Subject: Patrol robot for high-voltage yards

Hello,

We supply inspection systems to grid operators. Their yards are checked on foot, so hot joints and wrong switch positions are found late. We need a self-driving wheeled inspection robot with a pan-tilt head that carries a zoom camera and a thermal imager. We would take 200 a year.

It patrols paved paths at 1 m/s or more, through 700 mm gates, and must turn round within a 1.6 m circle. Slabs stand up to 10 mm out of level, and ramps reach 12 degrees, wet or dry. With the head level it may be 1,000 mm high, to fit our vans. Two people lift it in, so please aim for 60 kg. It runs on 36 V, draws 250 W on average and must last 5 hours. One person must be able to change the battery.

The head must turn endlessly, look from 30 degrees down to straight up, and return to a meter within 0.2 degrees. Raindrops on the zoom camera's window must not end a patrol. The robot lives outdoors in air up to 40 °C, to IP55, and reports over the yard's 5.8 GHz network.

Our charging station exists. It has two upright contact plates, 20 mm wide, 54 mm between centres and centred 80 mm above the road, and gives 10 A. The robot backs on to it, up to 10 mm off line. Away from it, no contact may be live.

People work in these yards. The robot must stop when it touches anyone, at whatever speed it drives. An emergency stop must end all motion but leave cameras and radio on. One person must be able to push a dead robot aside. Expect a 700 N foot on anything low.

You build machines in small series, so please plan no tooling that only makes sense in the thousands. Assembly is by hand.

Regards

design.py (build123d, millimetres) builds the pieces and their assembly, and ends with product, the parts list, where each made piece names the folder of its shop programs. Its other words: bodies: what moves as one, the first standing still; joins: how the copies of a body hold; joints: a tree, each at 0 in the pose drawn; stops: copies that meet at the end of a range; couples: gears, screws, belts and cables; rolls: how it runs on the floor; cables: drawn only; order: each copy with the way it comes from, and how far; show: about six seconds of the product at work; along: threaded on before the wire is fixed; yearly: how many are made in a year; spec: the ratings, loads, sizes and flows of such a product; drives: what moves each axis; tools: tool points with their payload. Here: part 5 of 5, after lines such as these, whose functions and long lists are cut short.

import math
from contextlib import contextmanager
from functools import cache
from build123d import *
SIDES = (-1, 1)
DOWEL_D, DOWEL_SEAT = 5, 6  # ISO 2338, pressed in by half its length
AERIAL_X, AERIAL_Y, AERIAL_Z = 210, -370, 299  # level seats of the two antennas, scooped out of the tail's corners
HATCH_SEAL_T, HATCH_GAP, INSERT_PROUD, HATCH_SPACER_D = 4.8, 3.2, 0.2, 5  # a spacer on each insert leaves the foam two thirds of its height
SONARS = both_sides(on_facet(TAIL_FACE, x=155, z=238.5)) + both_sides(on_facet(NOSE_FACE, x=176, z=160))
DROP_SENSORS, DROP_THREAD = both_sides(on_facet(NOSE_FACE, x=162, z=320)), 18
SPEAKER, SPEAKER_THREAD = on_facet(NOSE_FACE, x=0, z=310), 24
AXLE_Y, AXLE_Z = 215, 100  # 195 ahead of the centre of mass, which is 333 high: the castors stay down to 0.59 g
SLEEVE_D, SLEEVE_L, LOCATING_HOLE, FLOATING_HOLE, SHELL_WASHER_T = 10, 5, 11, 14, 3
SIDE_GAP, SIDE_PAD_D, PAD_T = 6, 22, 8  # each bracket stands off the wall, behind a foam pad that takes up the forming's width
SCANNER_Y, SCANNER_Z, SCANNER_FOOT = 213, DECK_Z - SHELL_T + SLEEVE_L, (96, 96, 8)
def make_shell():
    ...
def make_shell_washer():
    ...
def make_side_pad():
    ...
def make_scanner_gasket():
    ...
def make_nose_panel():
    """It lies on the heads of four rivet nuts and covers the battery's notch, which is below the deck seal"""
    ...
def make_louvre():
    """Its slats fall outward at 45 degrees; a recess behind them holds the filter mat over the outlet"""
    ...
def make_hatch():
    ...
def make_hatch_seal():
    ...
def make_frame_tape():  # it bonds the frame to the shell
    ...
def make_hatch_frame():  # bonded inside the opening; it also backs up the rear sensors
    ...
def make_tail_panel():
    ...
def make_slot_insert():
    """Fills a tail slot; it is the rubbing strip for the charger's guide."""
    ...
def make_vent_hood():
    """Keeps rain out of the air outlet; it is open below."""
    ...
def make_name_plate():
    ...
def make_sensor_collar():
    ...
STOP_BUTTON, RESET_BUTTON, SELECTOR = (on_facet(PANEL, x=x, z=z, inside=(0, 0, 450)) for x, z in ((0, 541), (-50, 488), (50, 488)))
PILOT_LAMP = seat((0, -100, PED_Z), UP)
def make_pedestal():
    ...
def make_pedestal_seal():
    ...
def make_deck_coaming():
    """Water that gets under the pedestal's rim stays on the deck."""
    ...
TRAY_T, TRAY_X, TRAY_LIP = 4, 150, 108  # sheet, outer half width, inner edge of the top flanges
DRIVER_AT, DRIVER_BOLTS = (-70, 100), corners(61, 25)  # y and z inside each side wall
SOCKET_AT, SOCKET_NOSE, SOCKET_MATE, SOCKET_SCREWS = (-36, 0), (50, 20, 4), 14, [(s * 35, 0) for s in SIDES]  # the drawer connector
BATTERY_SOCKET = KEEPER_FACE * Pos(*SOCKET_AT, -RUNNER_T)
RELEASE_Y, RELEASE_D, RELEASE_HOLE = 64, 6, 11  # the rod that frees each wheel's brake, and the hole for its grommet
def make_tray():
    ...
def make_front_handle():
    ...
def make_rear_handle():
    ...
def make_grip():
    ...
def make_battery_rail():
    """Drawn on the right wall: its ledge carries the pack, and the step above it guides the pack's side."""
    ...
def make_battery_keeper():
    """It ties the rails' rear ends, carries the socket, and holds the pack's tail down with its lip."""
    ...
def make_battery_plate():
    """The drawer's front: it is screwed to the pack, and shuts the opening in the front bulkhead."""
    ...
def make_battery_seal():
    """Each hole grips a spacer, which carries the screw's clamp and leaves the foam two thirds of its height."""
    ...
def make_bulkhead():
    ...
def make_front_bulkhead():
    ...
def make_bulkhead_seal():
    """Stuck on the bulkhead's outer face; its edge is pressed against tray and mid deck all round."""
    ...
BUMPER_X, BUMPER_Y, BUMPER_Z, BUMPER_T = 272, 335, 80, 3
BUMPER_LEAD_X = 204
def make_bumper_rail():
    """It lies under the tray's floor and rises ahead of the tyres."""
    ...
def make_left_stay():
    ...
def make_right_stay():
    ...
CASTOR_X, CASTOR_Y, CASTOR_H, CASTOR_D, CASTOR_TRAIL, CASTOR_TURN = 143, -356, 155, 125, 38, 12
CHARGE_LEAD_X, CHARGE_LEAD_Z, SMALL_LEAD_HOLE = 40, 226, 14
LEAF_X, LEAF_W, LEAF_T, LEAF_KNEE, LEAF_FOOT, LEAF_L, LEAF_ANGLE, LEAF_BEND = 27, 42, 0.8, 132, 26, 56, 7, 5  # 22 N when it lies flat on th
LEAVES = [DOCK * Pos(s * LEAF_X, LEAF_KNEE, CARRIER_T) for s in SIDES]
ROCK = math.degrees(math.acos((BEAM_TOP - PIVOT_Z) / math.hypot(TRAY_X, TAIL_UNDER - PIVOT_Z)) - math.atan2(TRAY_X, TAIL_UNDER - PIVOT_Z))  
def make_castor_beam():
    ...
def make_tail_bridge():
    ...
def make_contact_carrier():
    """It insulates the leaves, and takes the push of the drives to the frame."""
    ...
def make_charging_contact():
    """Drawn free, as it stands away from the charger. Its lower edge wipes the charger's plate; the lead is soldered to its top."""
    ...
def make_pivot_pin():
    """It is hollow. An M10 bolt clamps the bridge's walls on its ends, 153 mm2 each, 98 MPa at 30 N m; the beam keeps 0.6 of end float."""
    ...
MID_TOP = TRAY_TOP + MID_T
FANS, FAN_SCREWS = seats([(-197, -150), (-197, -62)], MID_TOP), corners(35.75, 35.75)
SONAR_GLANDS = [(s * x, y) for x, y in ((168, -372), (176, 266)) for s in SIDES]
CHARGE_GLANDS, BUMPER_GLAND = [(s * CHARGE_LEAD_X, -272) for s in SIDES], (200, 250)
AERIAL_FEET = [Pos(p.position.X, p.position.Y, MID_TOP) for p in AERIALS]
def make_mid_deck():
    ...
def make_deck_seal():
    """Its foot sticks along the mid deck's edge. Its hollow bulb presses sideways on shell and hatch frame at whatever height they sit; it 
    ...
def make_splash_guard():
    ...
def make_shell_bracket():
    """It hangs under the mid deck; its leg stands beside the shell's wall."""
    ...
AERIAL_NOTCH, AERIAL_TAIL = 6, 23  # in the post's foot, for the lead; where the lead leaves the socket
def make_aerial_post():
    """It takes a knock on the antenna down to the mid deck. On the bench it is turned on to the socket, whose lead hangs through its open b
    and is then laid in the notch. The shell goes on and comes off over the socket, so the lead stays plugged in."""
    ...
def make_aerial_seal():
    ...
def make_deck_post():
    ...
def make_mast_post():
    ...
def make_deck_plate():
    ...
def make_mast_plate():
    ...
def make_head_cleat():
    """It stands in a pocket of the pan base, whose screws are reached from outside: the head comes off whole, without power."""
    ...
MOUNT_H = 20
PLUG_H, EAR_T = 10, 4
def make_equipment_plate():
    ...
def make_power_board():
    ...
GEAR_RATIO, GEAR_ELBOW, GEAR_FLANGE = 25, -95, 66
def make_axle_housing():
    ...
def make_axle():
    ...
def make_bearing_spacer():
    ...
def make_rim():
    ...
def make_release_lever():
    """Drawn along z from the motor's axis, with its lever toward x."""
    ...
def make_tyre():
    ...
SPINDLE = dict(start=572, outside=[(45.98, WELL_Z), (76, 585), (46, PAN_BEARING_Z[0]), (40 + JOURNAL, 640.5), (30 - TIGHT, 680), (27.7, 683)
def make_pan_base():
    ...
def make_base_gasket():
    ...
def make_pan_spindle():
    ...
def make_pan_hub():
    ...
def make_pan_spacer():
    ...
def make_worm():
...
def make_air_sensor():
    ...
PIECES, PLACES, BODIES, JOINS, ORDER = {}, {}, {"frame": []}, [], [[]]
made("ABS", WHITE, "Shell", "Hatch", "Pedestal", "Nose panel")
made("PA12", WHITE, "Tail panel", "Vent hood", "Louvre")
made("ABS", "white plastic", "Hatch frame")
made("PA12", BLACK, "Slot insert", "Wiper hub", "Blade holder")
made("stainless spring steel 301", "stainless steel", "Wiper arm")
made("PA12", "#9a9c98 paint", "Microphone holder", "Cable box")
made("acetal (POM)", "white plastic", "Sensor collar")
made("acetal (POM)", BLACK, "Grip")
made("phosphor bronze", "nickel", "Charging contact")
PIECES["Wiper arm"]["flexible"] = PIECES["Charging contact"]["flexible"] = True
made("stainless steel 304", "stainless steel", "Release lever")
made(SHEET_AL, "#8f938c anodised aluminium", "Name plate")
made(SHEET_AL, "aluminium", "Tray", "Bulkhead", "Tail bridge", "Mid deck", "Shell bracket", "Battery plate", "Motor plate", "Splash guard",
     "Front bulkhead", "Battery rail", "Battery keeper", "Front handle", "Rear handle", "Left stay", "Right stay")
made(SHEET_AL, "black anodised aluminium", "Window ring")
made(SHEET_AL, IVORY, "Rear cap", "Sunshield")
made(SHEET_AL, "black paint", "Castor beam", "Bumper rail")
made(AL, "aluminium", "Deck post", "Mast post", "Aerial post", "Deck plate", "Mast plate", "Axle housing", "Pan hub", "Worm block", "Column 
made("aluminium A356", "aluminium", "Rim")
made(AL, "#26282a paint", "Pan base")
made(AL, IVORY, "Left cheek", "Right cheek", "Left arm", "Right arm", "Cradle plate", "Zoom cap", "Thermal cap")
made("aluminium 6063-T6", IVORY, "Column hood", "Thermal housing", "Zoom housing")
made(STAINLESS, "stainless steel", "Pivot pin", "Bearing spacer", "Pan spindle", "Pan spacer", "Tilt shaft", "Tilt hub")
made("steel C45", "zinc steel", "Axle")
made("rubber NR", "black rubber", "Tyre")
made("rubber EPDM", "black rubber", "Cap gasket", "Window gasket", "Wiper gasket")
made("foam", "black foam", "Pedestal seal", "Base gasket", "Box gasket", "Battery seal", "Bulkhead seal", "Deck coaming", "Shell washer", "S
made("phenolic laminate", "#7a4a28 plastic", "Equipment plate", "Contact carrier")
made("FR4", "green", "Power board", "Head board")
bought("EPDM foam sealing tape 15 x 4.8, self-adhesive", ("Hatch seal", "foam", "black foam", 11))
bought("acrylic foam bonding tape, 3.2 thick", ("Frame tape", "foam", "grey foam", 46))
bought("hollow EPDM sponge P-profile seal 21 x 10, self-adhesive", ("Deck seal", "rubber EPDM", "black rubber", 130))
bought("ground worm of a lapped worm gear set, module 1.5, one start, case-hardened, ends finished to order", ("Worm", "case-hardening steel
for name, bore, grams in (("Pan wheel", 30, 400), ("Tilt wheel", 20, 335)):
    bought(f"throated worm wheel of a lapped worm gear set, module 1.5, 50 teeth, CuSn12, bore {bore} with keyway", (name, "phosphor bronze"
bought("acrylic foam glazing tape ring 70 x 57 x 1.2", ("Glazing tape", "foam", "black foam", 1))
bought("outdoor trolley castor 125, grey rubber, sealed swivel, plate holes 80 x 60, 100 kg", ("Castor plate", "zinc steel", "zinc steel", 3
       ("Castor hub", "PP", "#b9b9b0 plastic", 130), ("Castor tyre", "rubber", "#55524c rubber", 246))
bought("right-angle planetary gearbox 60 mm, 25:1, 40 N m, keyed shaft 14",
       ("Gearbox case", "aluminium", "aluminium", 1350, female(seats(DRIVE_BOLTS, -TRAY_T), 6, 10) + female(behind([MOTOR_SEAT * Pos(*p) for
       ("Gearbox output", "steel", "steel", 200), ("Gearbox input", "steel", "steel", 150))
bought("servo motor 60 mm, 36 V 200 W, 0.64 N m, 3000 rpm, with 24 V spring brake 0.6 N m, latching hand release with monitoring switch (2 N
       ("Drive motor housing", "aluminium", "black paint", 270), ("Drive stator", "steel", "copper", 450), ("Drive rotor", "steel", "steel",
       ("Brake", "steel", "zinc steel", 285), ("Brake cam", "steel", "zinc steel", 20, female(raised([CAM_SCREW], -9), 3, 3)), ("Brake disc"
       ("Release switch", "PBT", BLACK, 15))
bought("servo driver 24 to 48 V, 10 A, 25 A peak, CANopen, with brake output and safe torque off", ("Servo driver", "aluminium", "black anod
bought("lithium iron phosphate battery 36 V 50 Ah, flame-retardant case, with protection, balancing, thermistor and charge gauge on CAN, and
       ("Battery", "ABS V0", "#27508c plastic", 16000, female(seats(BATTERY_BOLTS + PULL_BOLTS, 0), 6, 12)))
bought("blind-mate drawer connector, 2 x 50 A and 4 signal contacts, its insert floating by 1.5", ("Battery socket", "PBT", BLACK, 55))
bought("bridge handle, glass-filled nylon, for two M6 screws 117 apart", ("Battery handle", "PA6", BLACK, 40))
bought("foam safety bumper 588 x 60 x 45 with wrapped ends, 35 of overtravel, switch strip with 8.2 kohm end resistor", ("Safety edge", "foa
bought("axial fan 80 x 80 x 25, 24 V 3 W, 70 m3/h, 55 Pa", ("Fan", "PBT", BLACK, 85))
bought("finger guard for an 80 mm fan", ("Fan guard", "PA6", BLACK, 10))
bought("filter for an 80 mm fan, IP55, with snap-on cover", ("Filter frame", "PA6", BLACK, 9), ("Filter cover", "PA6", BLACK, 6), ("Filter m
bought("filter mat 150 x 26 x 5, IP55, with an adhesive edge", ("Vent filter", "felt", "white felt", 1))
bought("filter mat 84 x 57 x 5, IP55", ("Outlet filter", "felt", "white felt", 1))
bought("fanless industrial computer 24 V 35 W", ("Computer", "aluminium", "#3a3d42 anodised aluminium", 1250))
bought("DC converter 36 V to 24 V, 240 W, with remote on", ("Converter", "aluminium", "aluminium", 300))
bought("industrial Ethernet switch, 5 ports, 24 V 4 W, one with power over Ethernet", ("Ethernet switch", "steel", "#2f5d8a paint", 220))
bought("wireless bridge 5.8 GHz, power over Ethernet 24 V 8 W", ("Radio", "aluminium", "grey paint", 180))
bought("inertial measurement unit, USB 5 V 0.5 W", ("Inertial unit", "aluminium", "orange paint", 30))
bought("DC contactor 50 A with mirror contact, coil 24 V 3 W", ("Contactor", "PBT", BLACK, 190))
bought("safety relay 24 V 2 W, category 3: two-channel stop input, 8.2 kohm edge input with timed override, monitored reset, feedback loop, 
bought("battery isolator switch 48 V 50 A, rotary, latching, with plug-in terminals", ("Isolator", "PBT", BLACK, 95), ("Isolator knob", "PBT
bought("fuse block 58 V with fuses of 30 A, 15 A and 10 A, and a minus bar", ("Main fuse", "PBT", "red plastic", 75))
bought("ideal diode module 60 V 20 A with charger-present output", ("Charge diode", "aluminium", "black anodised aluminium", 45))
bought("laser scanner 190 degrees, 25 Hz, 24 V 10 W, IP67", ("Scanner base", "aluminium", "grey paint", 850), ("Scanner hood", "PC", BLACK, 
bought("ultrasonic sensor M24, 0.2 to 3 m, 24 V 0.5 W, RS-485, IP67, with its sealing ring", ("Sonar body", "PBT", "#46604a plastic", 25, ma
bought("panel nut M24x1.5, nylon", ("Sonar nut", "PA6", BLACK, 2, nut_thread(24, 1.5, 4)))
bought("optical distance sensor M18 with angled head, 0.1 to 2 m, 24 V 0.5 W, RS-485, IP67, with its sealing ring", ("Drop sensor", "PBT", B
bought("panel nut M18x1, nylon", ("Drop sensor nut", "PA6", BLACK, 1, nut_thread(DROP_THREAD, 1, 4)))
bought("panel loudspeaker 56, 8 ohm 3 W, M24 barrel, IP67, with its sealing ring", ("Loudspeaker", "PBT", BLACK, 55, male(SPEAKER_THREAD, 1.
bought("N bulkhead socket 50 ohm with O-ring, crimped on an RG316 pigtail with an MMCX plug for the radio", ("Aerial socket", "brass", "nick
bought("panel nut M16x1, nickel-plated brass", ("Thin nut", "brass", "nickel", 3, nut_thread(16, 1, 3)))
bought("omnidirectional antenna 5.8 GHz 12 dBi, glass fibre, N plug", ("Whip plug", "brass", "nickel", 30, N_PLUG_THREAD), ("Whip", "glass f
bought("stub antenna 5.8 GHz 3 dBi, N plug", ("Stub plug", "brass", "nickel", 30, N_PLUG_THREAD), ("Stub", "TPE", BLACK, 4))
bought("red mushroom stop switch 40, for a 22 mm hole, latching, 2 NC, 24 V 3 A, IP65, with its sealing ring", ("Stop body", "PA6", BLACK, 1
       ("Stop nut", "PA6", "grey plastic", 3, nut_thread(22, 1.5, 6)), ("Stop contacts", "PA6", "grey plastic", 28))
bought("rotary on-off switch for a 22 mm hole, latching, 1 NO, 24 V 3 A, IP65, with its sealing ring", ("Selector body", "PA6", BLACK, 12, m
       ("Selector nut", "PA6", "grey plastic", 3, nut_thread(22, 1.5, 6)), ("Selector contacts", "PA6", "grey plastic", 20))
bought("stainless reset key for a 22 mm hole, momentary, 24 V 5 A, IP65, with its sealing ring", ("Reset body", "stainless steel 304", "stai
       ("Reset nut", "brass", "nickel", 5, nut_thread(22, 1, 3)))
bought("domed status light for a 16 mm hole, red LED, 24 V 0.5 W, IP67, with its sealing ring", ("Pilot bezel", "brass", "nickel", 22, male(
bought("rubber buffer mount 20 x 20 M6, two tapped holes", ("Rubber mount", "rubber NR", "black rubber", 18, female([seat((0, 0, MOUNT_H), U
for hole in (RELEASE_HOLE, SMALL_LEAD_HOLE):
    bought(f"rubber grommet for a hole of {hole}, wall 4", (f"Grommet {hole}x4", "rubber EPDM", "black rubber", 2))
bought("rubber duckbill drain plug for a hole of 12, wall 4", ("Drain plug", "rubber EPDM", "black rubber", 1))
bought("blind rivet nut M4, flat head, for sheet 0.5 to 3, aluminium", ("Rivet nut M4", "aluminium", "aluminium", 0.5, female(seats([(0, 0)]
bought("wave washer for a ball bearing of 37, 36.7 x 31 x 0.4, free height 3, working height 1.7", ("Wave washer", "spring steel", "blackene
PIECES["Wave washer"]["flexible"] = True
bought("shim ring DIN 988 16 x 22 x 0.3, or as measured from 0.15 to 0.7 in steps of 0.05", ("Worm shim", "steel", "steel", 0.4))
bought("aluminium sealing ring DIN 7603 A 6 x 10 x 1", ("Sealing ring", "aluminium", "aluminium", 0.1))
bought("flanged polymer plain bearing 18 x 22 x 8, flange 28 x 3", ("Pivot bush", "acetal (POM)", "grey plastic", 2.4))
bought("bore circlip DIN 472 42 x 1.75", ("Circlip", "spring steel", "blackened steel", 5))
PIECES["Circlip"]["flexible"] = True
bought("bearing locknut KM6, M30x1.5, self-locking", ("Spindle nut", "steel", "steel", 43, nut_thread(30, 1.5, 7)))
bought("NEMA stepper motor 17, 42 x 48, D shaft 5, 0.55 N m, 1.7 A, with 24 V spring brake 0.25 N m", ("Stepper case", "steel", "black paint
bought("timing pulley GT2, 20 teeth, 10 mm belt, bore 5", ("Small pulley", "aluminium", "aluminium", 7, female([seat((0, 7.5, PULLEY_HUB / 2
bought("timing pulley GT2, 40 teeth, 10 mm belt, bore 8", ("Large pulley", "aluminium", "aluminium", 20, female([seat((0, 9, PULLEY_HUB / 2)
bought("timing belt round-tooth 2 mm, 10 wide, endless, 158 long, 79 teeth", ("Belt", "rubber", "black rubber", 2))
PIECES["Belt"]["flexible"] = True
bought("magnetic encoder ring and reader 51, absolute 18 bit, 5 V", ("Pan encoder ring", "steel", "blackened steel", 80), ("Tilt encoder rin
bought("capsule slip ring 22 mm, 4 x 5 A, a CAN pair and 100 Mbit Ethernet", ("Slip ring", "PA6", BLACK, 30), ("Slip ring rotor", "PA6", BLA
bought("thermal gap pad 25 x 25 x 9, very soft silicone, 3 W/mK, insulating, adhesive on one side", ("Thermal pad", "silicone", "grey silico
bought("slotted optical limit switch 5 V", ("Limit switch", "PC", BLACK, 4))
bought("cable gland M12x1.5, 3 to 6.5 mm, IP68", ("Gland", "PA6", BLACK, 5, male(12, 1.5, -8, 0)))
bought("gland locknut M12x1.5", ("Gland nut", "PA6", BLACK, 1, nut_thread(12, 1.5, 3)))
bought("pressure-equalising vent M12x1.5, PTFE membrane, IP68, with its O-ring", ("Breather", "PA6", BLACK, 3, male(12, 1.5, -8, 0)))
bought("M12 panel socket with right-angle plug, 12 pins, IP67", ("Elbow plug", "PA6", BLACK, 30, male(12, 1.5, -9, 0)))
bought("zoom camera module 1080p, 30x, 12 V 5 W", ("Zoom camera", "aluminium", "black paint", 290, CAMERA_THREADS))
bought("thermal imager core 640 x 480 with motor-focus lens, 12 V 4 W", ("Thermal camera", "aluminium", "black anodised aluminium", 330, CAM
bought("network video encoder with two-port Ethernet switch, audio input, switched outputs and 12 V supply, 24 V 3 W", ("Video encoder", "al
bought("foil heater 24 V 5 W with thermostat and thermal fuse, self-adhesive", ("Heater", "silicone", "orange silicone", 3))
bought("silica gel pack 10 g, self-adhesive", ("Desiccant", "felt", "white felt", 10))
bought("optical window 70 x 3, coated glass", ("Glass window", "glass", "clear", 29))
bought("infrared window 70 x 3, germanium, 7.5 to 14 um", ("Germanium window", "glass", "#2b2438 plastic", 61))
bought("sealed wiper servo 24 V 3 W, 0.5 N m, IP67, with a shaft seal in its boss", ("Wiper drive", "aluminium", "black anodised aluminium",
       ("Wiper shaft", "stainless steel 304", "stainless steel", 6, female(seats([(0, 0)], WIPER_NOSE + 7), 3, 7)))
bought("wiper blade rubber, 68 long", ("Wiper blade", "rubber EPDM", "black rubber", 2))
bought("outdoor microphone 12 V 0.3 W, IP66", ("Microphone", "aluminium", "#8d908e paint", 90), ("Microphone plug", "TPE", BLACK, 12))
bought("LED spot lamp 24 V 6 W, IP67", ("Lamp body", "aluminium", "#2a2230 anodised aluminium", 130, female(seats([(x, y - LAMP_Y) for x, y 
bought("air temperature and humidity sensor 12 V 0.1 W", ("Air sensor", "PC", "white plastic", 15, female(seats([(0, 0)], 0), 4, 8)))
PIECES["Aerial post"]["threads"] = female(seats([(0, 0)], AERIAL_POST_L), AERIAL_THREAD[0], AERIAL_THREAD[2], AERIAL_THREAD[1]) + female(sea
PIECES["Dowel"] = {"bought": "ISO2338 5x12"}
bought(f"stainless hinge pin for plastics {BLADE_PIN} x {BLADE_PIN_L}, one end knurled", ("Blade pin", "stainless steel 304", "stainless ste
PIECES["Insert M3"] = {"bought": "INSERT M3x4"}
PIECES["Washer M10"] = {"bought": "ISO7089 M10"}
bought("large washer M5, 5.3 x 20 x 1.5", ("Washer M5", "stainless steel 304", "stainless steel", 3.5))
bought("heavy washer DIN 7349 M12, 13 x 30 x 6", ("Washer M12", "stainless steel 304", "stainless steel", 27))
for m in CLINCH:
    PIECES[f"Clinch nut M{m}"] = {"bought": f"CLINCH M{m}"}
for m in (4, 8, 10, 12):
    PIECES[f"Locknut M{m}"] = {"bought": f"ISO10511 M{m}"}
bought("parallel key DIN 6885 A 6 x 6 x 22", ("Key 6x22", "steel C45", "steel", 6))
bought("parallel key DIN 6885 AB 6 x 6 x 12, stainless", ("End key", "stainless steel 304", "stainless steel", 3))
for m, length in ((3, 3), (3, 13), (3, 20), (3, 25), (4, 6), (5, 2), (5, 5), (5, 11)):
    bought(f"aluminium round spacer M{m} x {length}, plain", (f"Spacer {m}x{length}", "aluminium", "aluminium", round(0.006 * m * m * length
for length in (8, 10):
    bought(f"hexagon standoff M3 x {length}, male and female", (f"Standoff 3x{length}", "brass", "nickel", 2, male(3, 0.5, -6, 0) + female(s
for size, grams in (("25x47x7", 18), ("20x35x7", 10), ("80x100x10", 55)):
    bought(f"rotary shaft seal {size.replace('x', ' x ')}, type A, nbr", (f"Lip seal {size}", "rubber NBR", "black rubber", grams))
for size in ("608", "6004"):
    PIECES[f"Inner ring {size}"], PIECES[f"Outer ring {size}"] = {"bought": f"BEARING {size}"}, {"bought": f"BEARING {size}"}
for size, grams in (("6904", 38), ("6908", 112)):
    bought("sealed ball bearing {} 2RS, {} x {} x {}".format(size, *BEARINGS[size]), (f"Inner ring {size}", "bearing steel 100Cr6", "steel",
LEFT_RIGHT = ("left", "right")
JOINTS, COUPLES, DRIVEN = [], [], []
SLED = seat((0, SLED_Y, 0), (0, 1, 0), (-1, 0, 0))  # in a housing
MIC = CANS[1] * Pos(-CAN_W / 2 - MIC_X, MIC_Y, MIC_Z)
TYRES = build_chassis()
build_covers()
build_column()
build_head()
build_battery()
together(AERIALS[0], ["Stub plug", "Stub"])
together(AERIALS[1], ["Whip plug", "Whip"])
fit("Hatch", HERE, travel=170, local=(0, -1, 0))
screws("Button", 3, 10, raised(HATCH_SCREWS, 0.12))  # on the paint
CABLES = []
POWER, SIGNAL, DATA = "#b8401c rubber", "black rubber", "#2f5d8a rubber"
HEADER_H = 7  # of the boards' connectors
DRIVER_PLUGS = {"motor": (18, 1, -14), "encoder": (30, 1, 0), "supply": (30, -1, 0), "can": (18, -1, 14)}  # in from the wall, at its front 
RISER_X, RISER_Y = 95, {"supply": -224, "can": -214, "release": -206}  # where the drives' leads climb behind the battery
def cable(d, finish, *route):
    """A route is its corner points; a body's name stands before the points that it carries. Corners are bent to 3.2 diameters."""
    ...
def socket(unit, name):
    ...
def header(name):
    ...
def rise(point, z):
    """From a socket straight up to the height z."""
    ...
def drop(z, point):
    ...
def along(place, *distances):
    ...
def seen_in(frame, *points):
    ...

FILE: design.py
def wire_chassis():
    power, gauge = (tuple(p) for p in seen_in(BATTERY_SOCKET, *[(x, SOCKET_NOSE[1] / 2, -11) for x in (0, -16)]))
    between = MID_TOP + MOUNT_H / 2
    cable(8, POWER, *rise(power, between), (56, -268, between), (56, -268, 328), *drop(328, socket("Isolator", "battery")))
    cable(3.5, SIGNAL, *rise(gauge, between), (74, -256, between), (74, -256, 320), *drop(320, header("battery")))
    cable(7, POWER, *rise(socket("Main fuse", "drives"), 335), (-88, -240, 384), *drop(384, socket("Contactor", "in")))
    cable(4.5, POWER, *rise(socket("Main fuse", "converter"), 335), (-74, -236, 398), *drop(398, socket("Converter", "in")))
    for d, finish, start, z, end in (
        (8, POWER, socket("Isolator", "out"), 328, socket("Main fuse", "battery")),
        (6, POWER, socket("Charge diode", "out"), 351, socket("Main fuse", "charge")),
        (3, SIGNAL, socket("Charge diode", "docked"), 358, header("dock")),
        (5, SIGNAL, socket("Safety relay", "board"), 362, header("safety")),
        (5, POWER, socket("Converter", "out"), 364, header("supply")),
        (4, SIGNAL, socket("Contactor", "coil"), 370, socket("Safety relay", "coil")),
        (4, POWER, socket("Computer", "power"), 378, header("computer")),
        (3.5, SIGNAL, socket("Computer", "can"), 369, header("can")),
        (3.5, DATA, socket("Computer", "imu"), 362, socket("Inertial unit", "usb")),
        (4.5, DATA, socket("Computer", "lan"), 365, socket("Ethernet switch", "computer")),
        (3, POWER, socket("Ethernet switch", "power"), 349, header("network")),
        (4.5, DATA, socket("Ethernet switch", "radio"), 341, socket("Radio", "lan")),
    ):
        cable(d, finish, *rise(start, z), *drop(z, end))
    for x, z, finish, end in ((-2.5, 385, POWER, header("scanner")), (2.5, 374, DATA, socket("Ethernet switch", "scanner"))):
        cable(4, finish, (x, SCANNER_Y, SCANNER_Z - 12), (x, SCANNER_Y, z), *drop(z, end))
    cable(4, SIGNAL, (BUMPER_LEAD_X, BUMPER_Y, BUMPER_Z), (BUMPER_LEAD_X, 296, BUMPER_Z), (*BUMPER_GLAND, 200), (*BUMPER_GLAND, 296), (166, 180, 312), (156, -124, 324), (110, -124, 364), *drop(364, socket("Safety relay", "edge")))
    cable(3, SIGNAL, *along(SPEAKER, -NOSE_UNIT_DEEP, -NOSE_UNIT_DEEP - 20), (44, 222, 362), *drop(362, socket("Computer", "audio")))
    for fan in FANS:
        x, y, z = fan.position + (30, 0, 18)
        cable(2.5, SIGNAL, (x, y, z), (x + 11, y, z), (x + 11, y, 345), (x + 11, -190, 345), *drop(345, header("fans")))
    for k, (s, side) in enumerate(zip(SIDES, LEFT_RIGHT)):
        plug = {name: (s * (TRAY_X - TRAY_T - out), DRIVER_AT[0] + end * (55 + PLUG_H), DRIVER_AT[1] + up) for name, (out, end, up) in DRIVER_PLUGS.items()}
        motor_x, motor_y = TRAY_X + GEAR_ELBOW, AXLE_Y - GEAR_FLANGE
        plug["release"] = (s * (motor_x + CAM_BOSS + RELEASE_SWITCH[2] / 2), RELEASE_Y - RELEASE_SWITCH[1] / 2, AXLE_Z - 16)
        for name, d, finish, end, top in (("supply", 7, POWER, socket("Contactor", side), 393 + s), ("can", 4.5, SIGNAL, header(f"{side} drive"), 358), ("release", 3.5, SIGNAL, socket("Safety relay", f"{side} release"), 374)):
            x, y, z = plug[name]
            cable(d, finish, (x, y, z), (x, -160, z), *rise((s * RISER_X, RISER_Y[name], z), top), *drop(top, end))
        for name, d, finish, y in (("motor", 6, POWER, motor_y - 21), ("encoder", 5, DATA, motor_y + BRAKE_END - 9)):
            x, _, z = plug[name]
            under_rod = [(x, RELEASE_Y + 16, z)] * (y > RELEASE_Y)
            cable(d, finish, plug[name], *under_rod, (x, y, AXLE_Z), (s * (motor_x + 40), y, AXLE_Z))
        x, y, z = AERIAL_FEET[k].position + (0, 0, AERIAL_NOTCH / 2)
        cable(3, SIGNAL, (x, y, AERIAL_Z - AERIAL_TAIL), (x, y, z), (x, -322, z), (s * 156, -255, z + 16), (s * 156, -215, 354), *drop(354, socket("Radio", side)))
        rear, front = SONAR_GLANDS[k], SONAR_GLANDS[k + 2]
        cable(4, SIGNAL, *along(SONARS[k], -SONAR_DEEP, -SONAR_DEEP - 10), (*rear, 238), (*rear, 295), (s * 160, -300, 295), (s * 140, -240, 330), *drop(330, header("rear sonars")))
        cable(4, SIGNAL, *along(SONARS[k + 2], -SONAR_DEEP, -SONAR_DEEP - 20), (*front, 230), (*front, 296), (s * 104, 190, 336), (s * 100, -128, 336), (s * 80, -180, 336), *drop(336, header("front sonars")))
        cable(3.5, SIGNAL, *along(DROP_SENSORS[k], -NOSE_UNIT_DEEP, -NOSE_UNIT_DEEP - 18), (102 + s * 2, 226, 346), (102 + s * 2, -130, 346), *drop(346, header("drop sensors")))
        gland = CHARGE_GLANDS[k]
        contact, = seen_in(LEAVES[k], (s * (CHARGE_LEAD_X - LEAF_X), LEAF_FOOT - 6, LEAF_T + 2))
        cable(4, POWER, contact, contact + (0, 0, 16), (gland[0], -430, 200), (gland[0], -430, CHARGE_LEAD_Z), (*gland, CHARGE_LEAD_Z), (*gland, 340), *drop(340, socket("Charge diode", ("plus", "minus")[k])))
    for place, deep, x, z, end in ((SELECTOR, SWITCH_DEEP, 40, 393, socket("Converter", "remote")), (PILOT_LAMP, 26, 16, 400, header("lamp"))):
        cable(3.5, SIGNAL, *along(place, -deep, -deep - 20), (x, -60, 450), (x, -60, z), *drop(z, end))
    for place, deep, name in ((STOP_BUTTON, STOP_DEEP, "stop"), (RESET_BUTTON, 30, "reset")):
        cable(4, SIGNAL, *along(place, -deep, -deep - 20), *drop(450, socket("Safety relay", name)))
    for at, z, finish, end in (((-5, 0), 387, POWER, header("head")), ((0, -4), 405, POWER, header("head drives")), ((5, 0), 384, DATA, socket("Ethernet switch", "head"))):
        cable(4.5, finish, (*at, SPINDLE["start"] - 2.4), (*at, z), *drop(z, end))


def wire_column():
    def to_board(name, lead=14):
        return along(HEAD_BOARD_SEAT * Pos(*HEAD_PLUGS[name], HEAD_BOARD_GAP + 1.6 + HEADER_H), lead, 0)

    top, _ = to_board("slip ring")
    cable(4, DATA, "column", (0, -2, SPINDLE["start"] + 35), (0, -2, top.Z), *to_board("slip ring"))
    cable(4, POWER, "column", (0, 2, SPINDLE["start"] + 35), (0, 2, 699), (48, 2, 699), *to_board("supply"))
    pan, tilt = PAN_UNIT * MOTOR_FACE, TILT_UNIT * MOTOR_FACE
    cable(4, POWER, "column", *along(pan * STEPPER_PLUG, 0, -6), *to_board("pan motor", 6))
    cable(4, POWER, "column", *along(tilt * STEPPER_PLUG, 0, -14), (46, 36, 800), *to_board("tilt motor", 16))
    cable(2.5, SIGNAL, "column", *along(pan * STEPPER_BRAKE_LEAD, 0, -10), *to_board("pan brake"))
    cable(2.5, SIGNAL, "column", *along(tilt * STEPPER_BRAKE_LEAD, 0, -10), (40, 46, 794), (40, 44, 690), *to_board("tilt brake"))
    cable(3, DATA, "column", *seen_in(PAN_READER, (34, -12, 29), (34, -26, 29)), *to_board("pan encoder"))
    cable(3, DATA, "column", *seen_in(TILT_READER, (34, 0, 21), (34, 0, 33)), (46, -52, 745), *to_board("tilt encoder", 16))
    for frame, name in zip(LIMITS, ("lower limit", "upper limit")):
        cable(2.5, SIGNAL, "column", *seen_in(frame, (40, 0, 10), (40, 0, 24)), *to_board(name, 9))
    loop = (44, 58, 705), (10, 58, 702)  # slack for the whole tilt
    cable(4.5, SIGNAL, "column", *to_board("cameras", 18)[::-1], *loop, "head", *seen_in(HEAD, (26, 0, -28), (26, 0, 0)), *seen_in(BOX, (BOX_GLAND[0], 0, 0), (*BOX_GLAND, BOX_Z[1] - 9)))


def wire_head():
    def to_encoder(can, k, height=22):
        return along(can * SLED * Pos(VIDEO_PLUGS[k][0], 55 + VIDEO_PLUGS[k][1], SLED_T + 20), height, 0)

    def indoors(can, gland, inside, k, height):
        """In through a gland, back along the housing and down to the video encoder."""
        corner = (gland * Pos(0, 0, -inside)).position
        return [*seen_in(can, corner, (corner.X, corner.Y, 110)), *to_encoder(can, k, height)]

    thermal, zoom = CANS
    link, feed, microphone, lamp = ZOOM_GLANDS
    cable(5, SIGNAL, "head", *seen_in(BOX, (BOX_GLAND[0], BOX_GLAND[1] + 30, BOX_Z[1] + 14), (BOX_GLAND[0], 75, BOX_Z[1] + 14)), *along(zoom * feed, 38), *indoors(zoom, feed, 23, 7, 25))
    cable(5, SIGNAL, "head", *along(MIC, MIC_REAR - MIC_PLUG - MIC_BOOT, MIC_REAR - 43), *seen_in(HEAD, (197, -16, 118), (178, 2, 96)), *along(zoom * microphone, 36), *indoors(zoom, microphone, 30, 3, 34))
    cable(4.5, DATA, "head", *indoors(thermal, THERMAL_GLANDS[0], 23, 7, 30)[::-1], *indoors(zoom, link, 23, 4, 30))
    cable(3, POWER, "head", *seen_in(HEAD, (0, LAMP_Y - LAMP_L / 2 + 4, ARM_TOP + LAMP_H), (0, 76, ARM_TOP + LAMP_H)), *along(zoom * lamp, 34), *indoors(zoom, lamp, 18, 0, 18))
    cable(3, SIGNAL, "head", *seen_in(HEAD, (0, SHIELD_SCREW_MID + 18, SHIELD_Z - 7), (0, 92, SHIELD_Z - 7)), *along(thermal * THERMAL_GLANDS[1], 30), *indoors(thermal, THERMAL_GLANDS[1], 18, 3, 24))
    cable(3, SIGNAL, "head", *seen_in(zoom, (6, WIPER_Y, CAN_L - 36), (6, WIPER_Y, 120)), *to_encoder(zoom, 1, 50))
    for can, back in zip(CANS, (-35, -50)):
        cable(4, DATA, "head", *seen_in(can, (0, LENS_Y + 10, MODULE_Z + back), (0, LENS_Y + 10, 120)), *to_encoder(can, 6, 40))
        cable(2, POWER, "head", *seen_in(can * SLED, (0, 247, SLED_T + 1.2), (0, 200, SLED_T + 3), (0, 150, SLED_T + 17)), *to_encoder(can, 5, 32))


# Supply rails
#   36 V, 30 A fuse: battery > drawer connector (2 x 4 mm2) > isolator and fuse block, both behind the hatch > contactor > a servo driver on each side (10 A, 25 A peak, 2 x 2.5 mm2).
#   Charge, 10 A: tail contacts > diode module > 15 A fuse > battery. The diode leaves the contacts dead away from the charger.
#   A lead's plus and minus cores are drawn as one cable, and the in-line plugs of the shell's sensors and the head's leads are left out
#   24 V, 10 A: 10 A branch fuse > converter, switched on by the selector > power board > computer, switch and radio, scanner, sensors, fans, lamp, safety relay, slip ring (3 A).
#   24 V for the head's drives, 3 A: power board > safety relay > two ways of the slip ring of their own > both stepper drivers, their brakes and the wiper.
#   5 V, 0.5 A: on the power board for its controller; on the head board for its controller, the two encoders and the two limit switches.
#   12 V, 1 A: from each video encoder for its camera, the microphone and the air sensor.
# Drives and inputs
#   Wheel motors: their servo drivers, by a motor lead and an encoder and brake lead each; CAN, safe torque off and 24 V for the brakes come by way of the power board.
#   Pan and tilt steppers (run at 1.6 A) and their brakes: the head board, which also reads both encoders and both limit switches.
#   Lamp, heaters and the wiper's start signal: outputs of the video encoders. The thermal imager's encoder is chained through the zoom camera's to the Ethernet switch.
#   The power board reads the battery's charge (CAN), the diode's docked signal, and the sonars and drop sensors (RS-485). The computer drives the loudspeaker.
#   The power board's own controller sets the servo drivers' speed limit, whatever the computer asks: it creeps after a near echo, and when a sonar doesn't answer.
# Stop circuit
#   The stop button's two NC contacts are the safety relay's two channels; the edge has an input of its own. The reset key acts on its release, and only if the contactor has opened.
#   Each brake's release switch has a contact in series with each channel: while either lever is turned the relay can't be reset, so the robot never drives with a brake latched off.
#   The relay's three outputs cut the contactor's coil, the servo drivers' torque and the wheel brakes, and the head's drives: all five driven axes stop, and all four brakes close.
#   With the edge still pressed, the reset key overrides it for 5 s, in which the controller only backs away. Without power, a lever behind each wheel frees it.
wire_chassis()
wire_column()
wire_head()


def placed(name, piece):
    return [place * piece for place in PLACES[name]]


if __name__ == "__main__":
    assembly = Compound(children=[
        *placed("Tray", make_tray()),  # Tray
        *placed("Mid deck", make_mid_deck()),  # Mid deck
        *placed("Shell bracket", make_shell_bracket()),  # Shell bracket
        *placed("Aerial post", make_aerial_post()),  # Aerial post
        *placed("Deck post", make_deck_post()),  # Deck post
        *placed("Axle housing", make_axle_housing()),  # Axle housing
        *placed("Bearing spacer", make_bearing_spacer()),  # Bearing spacer
        *placed("Axle", make_axle()),  # Axle
        *placed("Rim", make_rim()),  # Rim
        *placed("Tyre", make_tyre()),  # Tyre
        *placed("Bulkhead", make_bulkhead()),  # Bulkhead
        *placed("Bulkhead seal", make_bulkhead_seal()),  # Bulkhead seal
        *placed("Bumper rail", make_bumper_rail()),  # Bumper rail
        *placed("Tail bridge", make_tail_bridge()),  # Tail bridge
        *placed("Castor beam", make_castor_beam()),  # Castor beam
        *placed("Pivot pin", make_pivot_pin()),  # Pivot pin
        *placed("Battery plate", make_battery_plate()),  # Battery plate
        *placed("Battery seal", make_battery_seal()),  # Battery seal
        *placed("Equipment plate", make_equipment_plate()),  # Equipment plate
        *placed("Power board", make_power_board()),  # Power board
        *placed("Deck plate", make_deck_plate()),  # Deck plate
        *placed("Mast post", make_mast_post()),  # Mast post
        *placed("Mast plate", make_mast_plate()),  # Mast plate
        *placed("Shell", make_shell()),  # Shell
        *placed("Hatch frame", make_hatch_frame()),  # Hatch frame
        *placed("Tail panel", make_tail_panel()),  # Tail panel
        *placed("Slot insert", make_slot_insert()),  # Slot insert
        *placed("Charging contact", make_charging_contact()),  # Charging contact
        *placed("Vent hood", make_vent_hood()),  # Vent hood
        *placed("Name plate", make_name_plate()),  # Name plate
        *placed("Sensor collar", make_sensor_collar()),  # Sensor collar
        *placed("Pedestal seal", make_pedestal_seal()),  # Pedestal seal
        *placed("Pedestal", make_pedestal()),  # Pedestal
        *placed("Base gasket", make_base_gasket()),  # Base gasket
        *placed("Pan base", make_pan_base()),  # Pan base
        *placed("Pan spindle", make_pan_spindle()),  # Pan spindle
        *placed("Pan hub", make_pan_hub()),  # Pan hub
        *placed("Pan spacer", make_pan_spacer()),  # Pan spacer
        *placed("Column floor", make_column_floor()),  # Column floor
        *placed("Pan wheel", make_pan_wheel()),  # Pan wheel
        *placed("Worm block", make_worm_block()),  # Worm block
        *placed("Worm", make_worm()),  # Worm
        *placed("Motor plate", make_motor_plate()),  # Motor plate
        *placed("Left cheek", make_left_cheek()),  # Left cheek
        *placed("Tilt shaft", make_tilt_shaft()),  # Tilt shaft
        *placed("Tilt wheel", make_tilt_wheel()),  # Tilt wheel
        *placed("Trip ring", make_trip_ring()),  # Trip ring
        *placed("Right cheek", make_right_cheek()),  # Right cheek
        *placed("Head board", make_head_board()),  # Head board
        *placed("Column hood", make_column_hood()),  # Column hood
        *placed("Tilt hub", make_tilt_hub()),  # Tilt hub
        *placed("Left arm", make_left_arm()),  # Left arm
        *placed("Right arm", make_right_arm()),  # Right arm
        *placed("Box gasket", make_box_gasket()),  # Box gasket
        *placed("Cable box", make_cable_box()),  # Cable box
        *placed("Cradle plate", make_cradle_plate()),  # Cradle plate
        *placed("Thermal housing", make_thermal_housing()),  # Thermal housing
        *placed("Camera sled", make_camera_sled()),  # Camera sled
        *placed("Cap gasket", make_cap_gasket()),  # Cap gasket
        *placed("Thermal cap", make_thermal_cap()),  # Thermal cap
        *placed("Window gasket", make_window_gasket()),  # Window gasket
        *placed("Window ring", make_window_ring()),  # Window ring
        *placed("Rear cap", make_rear_cap()),  # Rear cap
        *placed("Zoom housing", make_zoom_housing()),  # Zoom housing
        *placed("Zoom cap", make_zoom_cap()),  # Zoom cap
        *placed("Wiper arm", make_wiper_arm()),  # Wiper arm
        *placed("Microphone holder", make_microphone_holder()),  # Microphone holder
        *placed("Sunshield", make_sunshield()),  # Sunshield
        *placed("Hatch", make_hatch()),  # Hatch
        *placed("Release lever", make_release_lever()),  # Release lever
        *placed("Splash guard", make_splash_guard()),  # Splash guard
        *placed("Contact carrier", make_contact_carrier()),  # Contact carrier
        *placed("Head cleat", make_head_cleat()),  # Head cleat
        *placed("Deck coaming", make_deck_coaming()),  # Deck coaming
        *placed("Wiper hub", make_wiper_hub()),  # Wiper hub
        *placed("Blade holder", make_blade_holder()),  # Blade holder
        *placed("Front bulkhead", make_front_bulkhead()),  # Front bulkhead
        *placed("Battery rail", make_battery_rail()),  # Battery rail
        *placed("Battery keeper", make_battery_keeper()),  # Battery keeper
        *placed("Nose panel", make_nose_panel()),  # Nose panel
        *placed("Front handle", make_front_handle()),  # Front handle
        *placed("Rear handle", make_rear_handle()),  # Rear handle
        *placed("Grip", make_grip()),  # Grip
        *placed("Left stay", make_left_stay()),  # Left stay
        *placed("Right stay", make_right_stay()),  # Right stay
        *placed("Louvre", make_louvre()),  # Louvre
        *placed("Shell washer", make_shell_washer()),  # Shell washer
        *placed("Side pad", make_side_pad()),  # Side pad
        *placed("Scanner gasket", make_scanner_gasket()),  # Scanner gasket
        *placed("Aerial seal", make_aerial_seal()),  # Aerial seal
        *placed("Wiper gasket", make_wiper_gasket()),  # Wiper gasket
        *placed("Clinch nut M4", make_clinch_nut(4)),  # Clinch nut M4
        *placed("Clinch nut M5", make_clinch_nut(5)),  # Clinch nut M5
        *placed("Clinch nut M6", make_clinch_nut(6)),  # Clinch nut M6
        *placed("Button screw M4x8", make_button_screw(4, 8)),  # Button screw M4x8
        *placed("Fan", make_fan()),  # Fan
        *placed("Fan guard", make_fan_guard()),  # Fan guard
        *placed("Filter frame", make_filter_frame()),  # Filter frame
        *placed("Filter mat", make_filter_mat()),  # Filter mat
        *placed("Button screw M4x40", make_button_screw(4, 40)),  # Button screw M4x40
        *placed("Locknut M4", make_locknut(4)),  # Locknut M4
        *placed("Button screw M5x10", make_button_screw(5, 10)),  # Button screw M5x10
        *placed("Cap screw M8x20", make_cap_screw(8, 20)),  # Cap screw M8x20
        *placed("Rubber mount", make_rubber_mount()),  # Rubber mount
        *placed("Button screw M6x12", make_button_screw(6, 12)),  # Button screw M6x12
        *placed("Gearbox case", make_gearbox_case()),  # Gearbox case
        *placed("Gearbox output", make_gearbox_output()),  # Gearbox output
        *placed("Gearbox input", make_gearbox_input()),  # Gearbox input
        *placed("Drive motor housing", make_drive_motor_housing()),  # Drive motor housing
        *placed("Drive stator", make_drive_stator()),  # Drive stator
        *placed("Drive rotor", make_drive_rotor()),  # Drive rotor
        *placed("Brake", make_brake()),  # Brake
        *placed("Brake disc", make_brake_disc()),  # Brake disc
        *placed("Drive encoder", make_drive_encoder()),  # Drive encoder
        *placed("Cap screw M5x16", make_cap_screw(5, 16)),  # Cap screw M5x16
        *placed("Inner ring 6004", make_inner_ring("6004")),  # Inner ring 6004
        *placed("Outer ring 6004", make_outer_ring("6004")),  # Outer ring 6004
        *placed("Circlip", make_circlip()),  # Circlip
        *placed("Lip seal 25x47x7", make_lip_seal(25, 47, 7)),  # Lip seal 25x47x7
        *placed("Key 6x22", make_key(22)),  # Key 6x22
        *placed("Cap screw M6x20", make_cap_screw(6, 20)),  # Cap screw M6x20
        *placed("Washer M12", make_washer(12)),  # Washer M12
        *placed("Locknut M12", make_locknut(12)),  # Locknut M12
        *placed("Servo driver", make_servo_driver()),  # Servo driver
        *placed("Button screw M4x10", make_button_screw(4, 10)),  # Button screw M4x10
        *placed("Sealing ring", make_sealing_ring()),  # Sealing ring
        *placed("Gland", make_gland()),  # Gland
        *placed("Gland nut", make_gland_nut()),  # Gland nut
        *placed("Safety edge", make_safety_edge()),  # Safety edge
        *placed("Grommet 14x4", make_grommet(14, 4)),  # Grommet 14x4
        *placed("Button screw M6x16", make_button_screw(6, 16)),  # Button screw M6x16
        *placed("Pivot bush", make_pivot_bush()),  # Pivot bush
        *placed("Castor plate", make_castor_plate()),  # Castor plate
        *placed("Castor fork", make_castor_fork()),  # Castor fork
        *placed("Castor hub", make_castor_hub()),  # Castor hub
        *placed("Castor tyre", make_castor_tyre()),  # Castor tyre
        *placed("Button screw M8x20", make_button_screw(8, 20)),  # Button screw M8x20
        *placed("Locknut M8", make_locknut(8)),  # Locknut M8
        *placed("Washer M10", make_washer(10)),  # Washer M10
        *placed("Locknut M10", make_locknut(10)),  # Locknut M10
        *placed("Spacer 5x2", make_spacer(5, 2)),  # Spacer 5x2
        *placed("Battery", make_battery()),  # Battery
        *placed("Button screw M5x12", make_button_screw(5, 12)),  # Button screw M5x12
        *placed("Computer", make_unit("Computer")),  # Computer
        *placed("Converter", make_unit("Converter")),  # Converter
        *placed("Ethernet switch", make_unit("Ethernet switch")),  # Ethernet switch
        *placed("Radio", make_unit("Radio")),  # Radio
        *placed("Inertial unit", make_unit("Inertial unit")),  # Inertial unit
        *placed("Contactor", make_unit("Contactor")),  # Contactor
        *placed("Main fuse", make_unit("Main fuse")),  # Main fuse
        *placed("Charge diode", make_unit("Charge diode")),  # Charge diode
        *placed("Button screw M3x10", make_button_screw(3, 10)),  # Button screw M3x10
        *placed("Standoff 3x10", make_standoff(3, 10)),  # Standoff 3x10
        *placed("Button screw M3x6", make_button_screw(3, 6)),  # Button screw M3x6
        *placed("Countersunk screw M8x20", make_countersunk_screw(8, 20)),  # Countersunk screw M8x20
        *placed("Dowel", make_dowel(DOWEL_D, 2 * DOWEL_SEAT, 0.5)),  # Dowel
        *placed("Insert M3", make_insert(3)),  # Insert M3
        *placed("Hatch seal", make_hatch_seal()),  # Hatch seal
        *placed("Deck seal", make_deck_seal()),  # Deck seal
        *placed("Vent filter", make_vent_filter()),  # Vent filter
        *placed("Button screw M3x8", make_button_screw(3, 8)),  # Button screw M3x8
        *placed("Sonar body", make_sonar_body()),  # Sonar body
        *placed("Sonar face", make_sonar_face()),  # Sonar face
        *placed("Sonar nut", make_sonar_nut()),  # Sonar nut
        *placed("Aerial socket", make_aerial_socket()),  # Aerial socket
        *placed("Scanner base", make_scanner_base()),  # Scanner base
        *placed("Scanner hood", make_scanner_hood()),  # Scanner hood
        *placed("Stop body", make_stop_body()),  # Stop body
        *placed("Stop head", make_stop_head()),  # Stop head
        *placed("Selector body", make_selector_body()),  # Selector body
        *placed("Selector handle", make_selector_handle()),  # Selector handle
        *placed("Reset body", make_reset_body()),  # Reset body
        *placed("Reset button", make_reset_button()),  # Reset button
        *placed("Pilot bezel", make_pilot_bezel()),  # Pilot bezel
        *placed("Pilot lens", make_pilot_lens()),  # Pilot lens
        *placed("Stop nut", make_switch_nut()),  # Stop nut
        *placed("Selector nut", make_switch_nut()),  # Selector nut
        *placed("Reset nut", make_reset_nut()),  # Reset nut
        *placed("Thin nut", make_thin_nut()),  # Thin nut
        *placed("Stop contacts", make_stop_contacts()),  # Stop contacts
        *placed("Selector contacts", make_selector_contacts()),  # Selector contacts
        *placed("Countersunk screw M3x8", make_countersunk_screw(3, 8)),  # Countersunk screw M3x8
        *placed("Countersunk screw M5x16", make_countersunk_screw(5, 16)),  # Countersunk screw M5x16
        *placed("Slip ring", make_slip_ring()),  # Slip ring
        *placed("Slip ring rotor", make_slip_ring_rotor()),  # Slip ring rotor
        *placed("Lip seal 80x100x10", make_lip_seal(80, 100, 10)),  # Lip seal 80x100x10
        *placed("Inner ring 6908", make_inner_ring("6908")),  # Inner ring 6908
        *placed("Outer ring 6908", make_outer_ring("6908")),  # Outer ring 6908
        *placed("Countersunk screw M5x20", make_countersunk_screw(5, 20)),  # Countersunk screw M5x20
        *placed("Pan encoder ring", make_pan_encoder_ring()),  # Pan encoder ring
        *placed("Spindle nut", make_spindle_nut()),  # Spindle nut
        *placed("Inner ring 608", make_inner_ring("608")),  # Inner ring 608
        *placed("Outer ring 608", make_outer_ring("608")),  # Outer ring 608
        *placed("Worm shim", make_worm_shim()),  # Worm shim
        *placed("Large pulley", make_large_pulley()),  # Large pulley
        *placed("Set screw M4x5", make_set_screw(4, 5)),  # Set screw M4x5
        *placed("Cap screw M4x14", make_cap_screw(4, 14)),  # Cap screw M4x14
        *placed("Stepper case", make_stepper_case()),  # Stepper case
        *placed("Stepper rotor", make_stepper_rotor()),  # Stepper rotor
        *placed("Small pulley", make_small_pulley()),  # Small pulley
        *placed("Set screw M3x5", make_set_screw(3, 5)),  # Set screw M3x5
        *placed("Belt", make_belt()),  # Belt
        *placed("Spacer 3x25", make_spacer(3, 25)),  # Spacer 3x25
        *placed("Encoder reader", make_encoder_reader()),  # Encoder reader
        *placed("Cap screw M3x40", make_cap_screw(3, 40)),  # Cap screw M3x40
        *placed("Inner ring 6904", make_inner_ring("6904")),  # Inner ring 6904
        *placed("Outer ring 6904", make_outer_ring("6904")),  # Outer ring 6904

        *placed("Lip seal 20x35x7", make_lip_seal(20, 35, 7)),  # Lip seal 20x35x7
        *placed("Tilt encoder ring", make_tilt_encoder_ring()),  # Tilt encoder ring
        *placed("Set screw M4x6", make_set_screw(4, 6)),  # Set screw M4x6
        *placed("Cap screw M5x25", make_cap_screw(5, 25)),  # Cap screw M5x25
        *placed("Limit switch", make_limit_switch()),  # Limit switch
        *placed("Standoff 3x8", make_standoff(3, 8)),  # Standoff 3x8
        *placed("Spacer 3x13", make_spacer(3, 13)),  # Spacer 3x13
        *placed("Cap screw M3x25", make_cap_screw(3, 25)),  # Cap screw M3x25
        *placed("Cap screw M4x16", make_cap_screw(4, 16)),  # Cap screw M4x16
        *placed("End key", make_end_key()),  # End key
        *placed("Elbow plug", make_elbow_plug()),  # Elbow plug
        *placed("Cap screw M3x30", make_cap_screw(3, 30)),  # Cap screw M3x30
        *placed("Lamp body", make_lamp_body()),  # Lamp body
        *placed("Lamp lens", make_lamp_lens()),  # Lamp lens
        *placed("Button screw M4x16", make_button_screw(4, 16)),  # Button screw M4x16
        *placed("Spacer 3x20", make_spacer(3, 20)),  # Spacer 3x20
        *placed("Thermal camera", make_thermal_camera()),  # Thermal camera
        *placed("Countersunk screw M3x35", make_countersunk_screw(3, 35)),  # Countersunk screw M3x35
        *placed("Video encoder", make_video_encoder()),  # Video encoder
        *placed("Desiccant", make_desiccant()),  # Desiccant
        *placed("Heater", make_heater()),  # Heater
        *placed("Germanium window", make_germanium_window()),  # Germanium window
        *placed("Button screw M3x12", make_button_screw(3, 12)),  # Button screw M3x12
        *placed("Zoom camera", make_zoom_camera()),  # Zoom camera
        *placed("Glazing tape", make_glazing_tape()),  # Glazing tape
        *placed("Glass window", make_glass_window()),  # Glass window
        *placed("Wiper drive", make_wiper_drive()),  # Wiper drive
        *placed("Wiper shaft", make_wiper_shaft()),  # Wiper shaft
        *placed("Countersunk screw M3x14", make_countersunk_screw(3, 14)),  # Countersunk screw M3x14
        *placed("Wiper blade", make_wiper_blade()),  # Wiper blade
        *placed("Microphone", make_microphone()),  # Microphone
        *placed("Microphone plug", make_microphone_plug()),  # Microphone plug
        *placed("Spacer 4x6", make_spacer(4, 6)),  # Spacer 4x6
        *placed("Air sensor", make_air_sensor()),  # Air sensor
        *placed("Button screw M4x20", make_button_screw(4, 20)),  # Button screw M4x20
        *placed("Stub plug", make_aerial_plug()),  # Stub plug
        *placed("Stub", make_stub()),  # Stub
        *placed("Whip plug", make_aerial_plug()),  # Whip plug
        *placed("Whip", make_whip()),  # Whip
        *placed("Brake cam", make_brake_cam()),  # Brake cam
        *placed("Drain plug", make_drain_plug()),  # Drain plug
        *placed("Filter cover", make_filter_cover()),  # Filter cover
        *placed("Frame tape", make_frame_tape()),  # Frame tape
        *placed("Drop sensor", make_drop_sensor()),  # Drop sensor
        *placed("Drop sensor nut", make_drop_sensor_nut()),  # Drop sensor nut
        *placed("Loudspeaker", make_loudspeaker()),  # Loudspeaker
        *placed("Wave washer", make_wave_washer()),  # Wave washer
        *placed("Isolator knob", make_isolator_knob()),  # Isolator knob
        *placed("Isolator", make_unit("Isolator")),  # Isolator
        *placed("Safety relay", make_unit("Safety relay")),  # Safety relay
        *placed("Rivet nut M4", make_rivet_nut()),  # Rivet nut M4
        *placed("Clinch nut M3", make_clinch_nut(3)),  # Clinch nut M3
        *placed("Grommet 11x4", make_grommet(RELEASE_HOLE, TRAY_T)),  # Grommet 11x4
        *placed("Spacer 3x3", make_spacer(3, HATCH_GAP - INSERT_PROUD, HATCH_SPACER_D)),  # Spacer 3x3
        *placed("Blade pin", make_dowel(BLADE_PIN, BLADE_PIN_L, 0.3)),  # Blade pin
        *placed("Button screw M3x16", make_button_screw(3, 16)),  # Button screw M3x16
        *placed("Button screw M4x14", make_button_screw(4, 14)),  # Button screw M4x14
        *placed("Release switch", make_release_switch()),  # Release switch
        *placed("Battery socket", make_battery_socket()),  # Battery socket
        *placed("Battery handle", make_battery_handle()),  # Battery handle
        *placed("Outlet filter", make_outlet_filter()),  # Outlet filter
        *placed("Breather", make_breather()),  # Breather
        *placed("Washer M5", make_washer(5)),  # Washer M5
        *placed("Spacer 5x5", make_spacer(5, SLEEVE_L)),  # Spacer 5x5
        *placed("Spacer 5x11", make_spacer(5, SLEEVE_L + SIDE_GAP)),  # Spacer 5x11
        *placed("Button screw M5x16", make_button_screw(5, 16)),  # Button screw M5x16
        *placed("Button screw M5x20", make_button_screw(5, 20)),  # Button screw M5x20
        *placed("Button screw M6x20", make_button_screw(6, 20)),  # Button screw M6x20
        *placed("Cap screw M5x20", make_cap_screw(5, 20)),  # Cap screw M5x20
        *placed("Cap screw M10x140", make_cap_screw(10, 140)),  # Cap screw M10x140
        *placed("Thermal pad", make_thermal_pad()),  # Thermal pad
    ])

product = {
    "name": "Wheeled substation inspection robot",
    "yearly": 200,
    "pieces": PIECES,
    "bodies": BODIES,
    "joins": JOINS,
    "joints": JOINTS,
    "couples": COUPLES,
    "drives": DRIVEN,
    "stops": [{"joint": "beam", "at": s * ROCK, "between": ["Castor beam-1", "Tray-1"]} for s in SIDES],
    "rolls": {"along": [0, 1, 0], "wheels": [["left wheel", TYRES[0]], ["right wheel", TYRES[1]], ["left castor wheel", "Castor tyre-1"], ["right castor wheel", "Castor tyre-2"]]},
    "tools": [{"on": "Cradle plate-1", "at": list((HEAD * Pos(0, 0, CAN_Z)).position), "payload_kg": 0}],  # its payload, the camera pair, is drawn and weighed as part of the head
    "cables": CABLES,
    "order": ORDER[0],
    "show": [
        {"move": {"left swivel": -CASTOR_TURN, "right swivel": -CASTOR_TURN, "roll": 60}, "seconds": 0.4},
        {"move": {"roll": 700}, "seconds": 1.4},
        {"move": {"pan": 120, "tilt": 30}, "seconds": 2},
        {"move": {"pan": 180, "tilt": 65, "wiper": WIPER_SWING}, "seconds": 1.2},
        {"move": {"pan": 150, "tilt": 20, "wiper": 0}, "seconds": 1.5},
    ],
    "spec": {"grams": 60000, "size": [None, None, 1000], "volts": 36, "watts": 250, "ip": 55, "run_hours": 5, "hot": {"Heater-1": 35, "Heater-2": 35}},
}
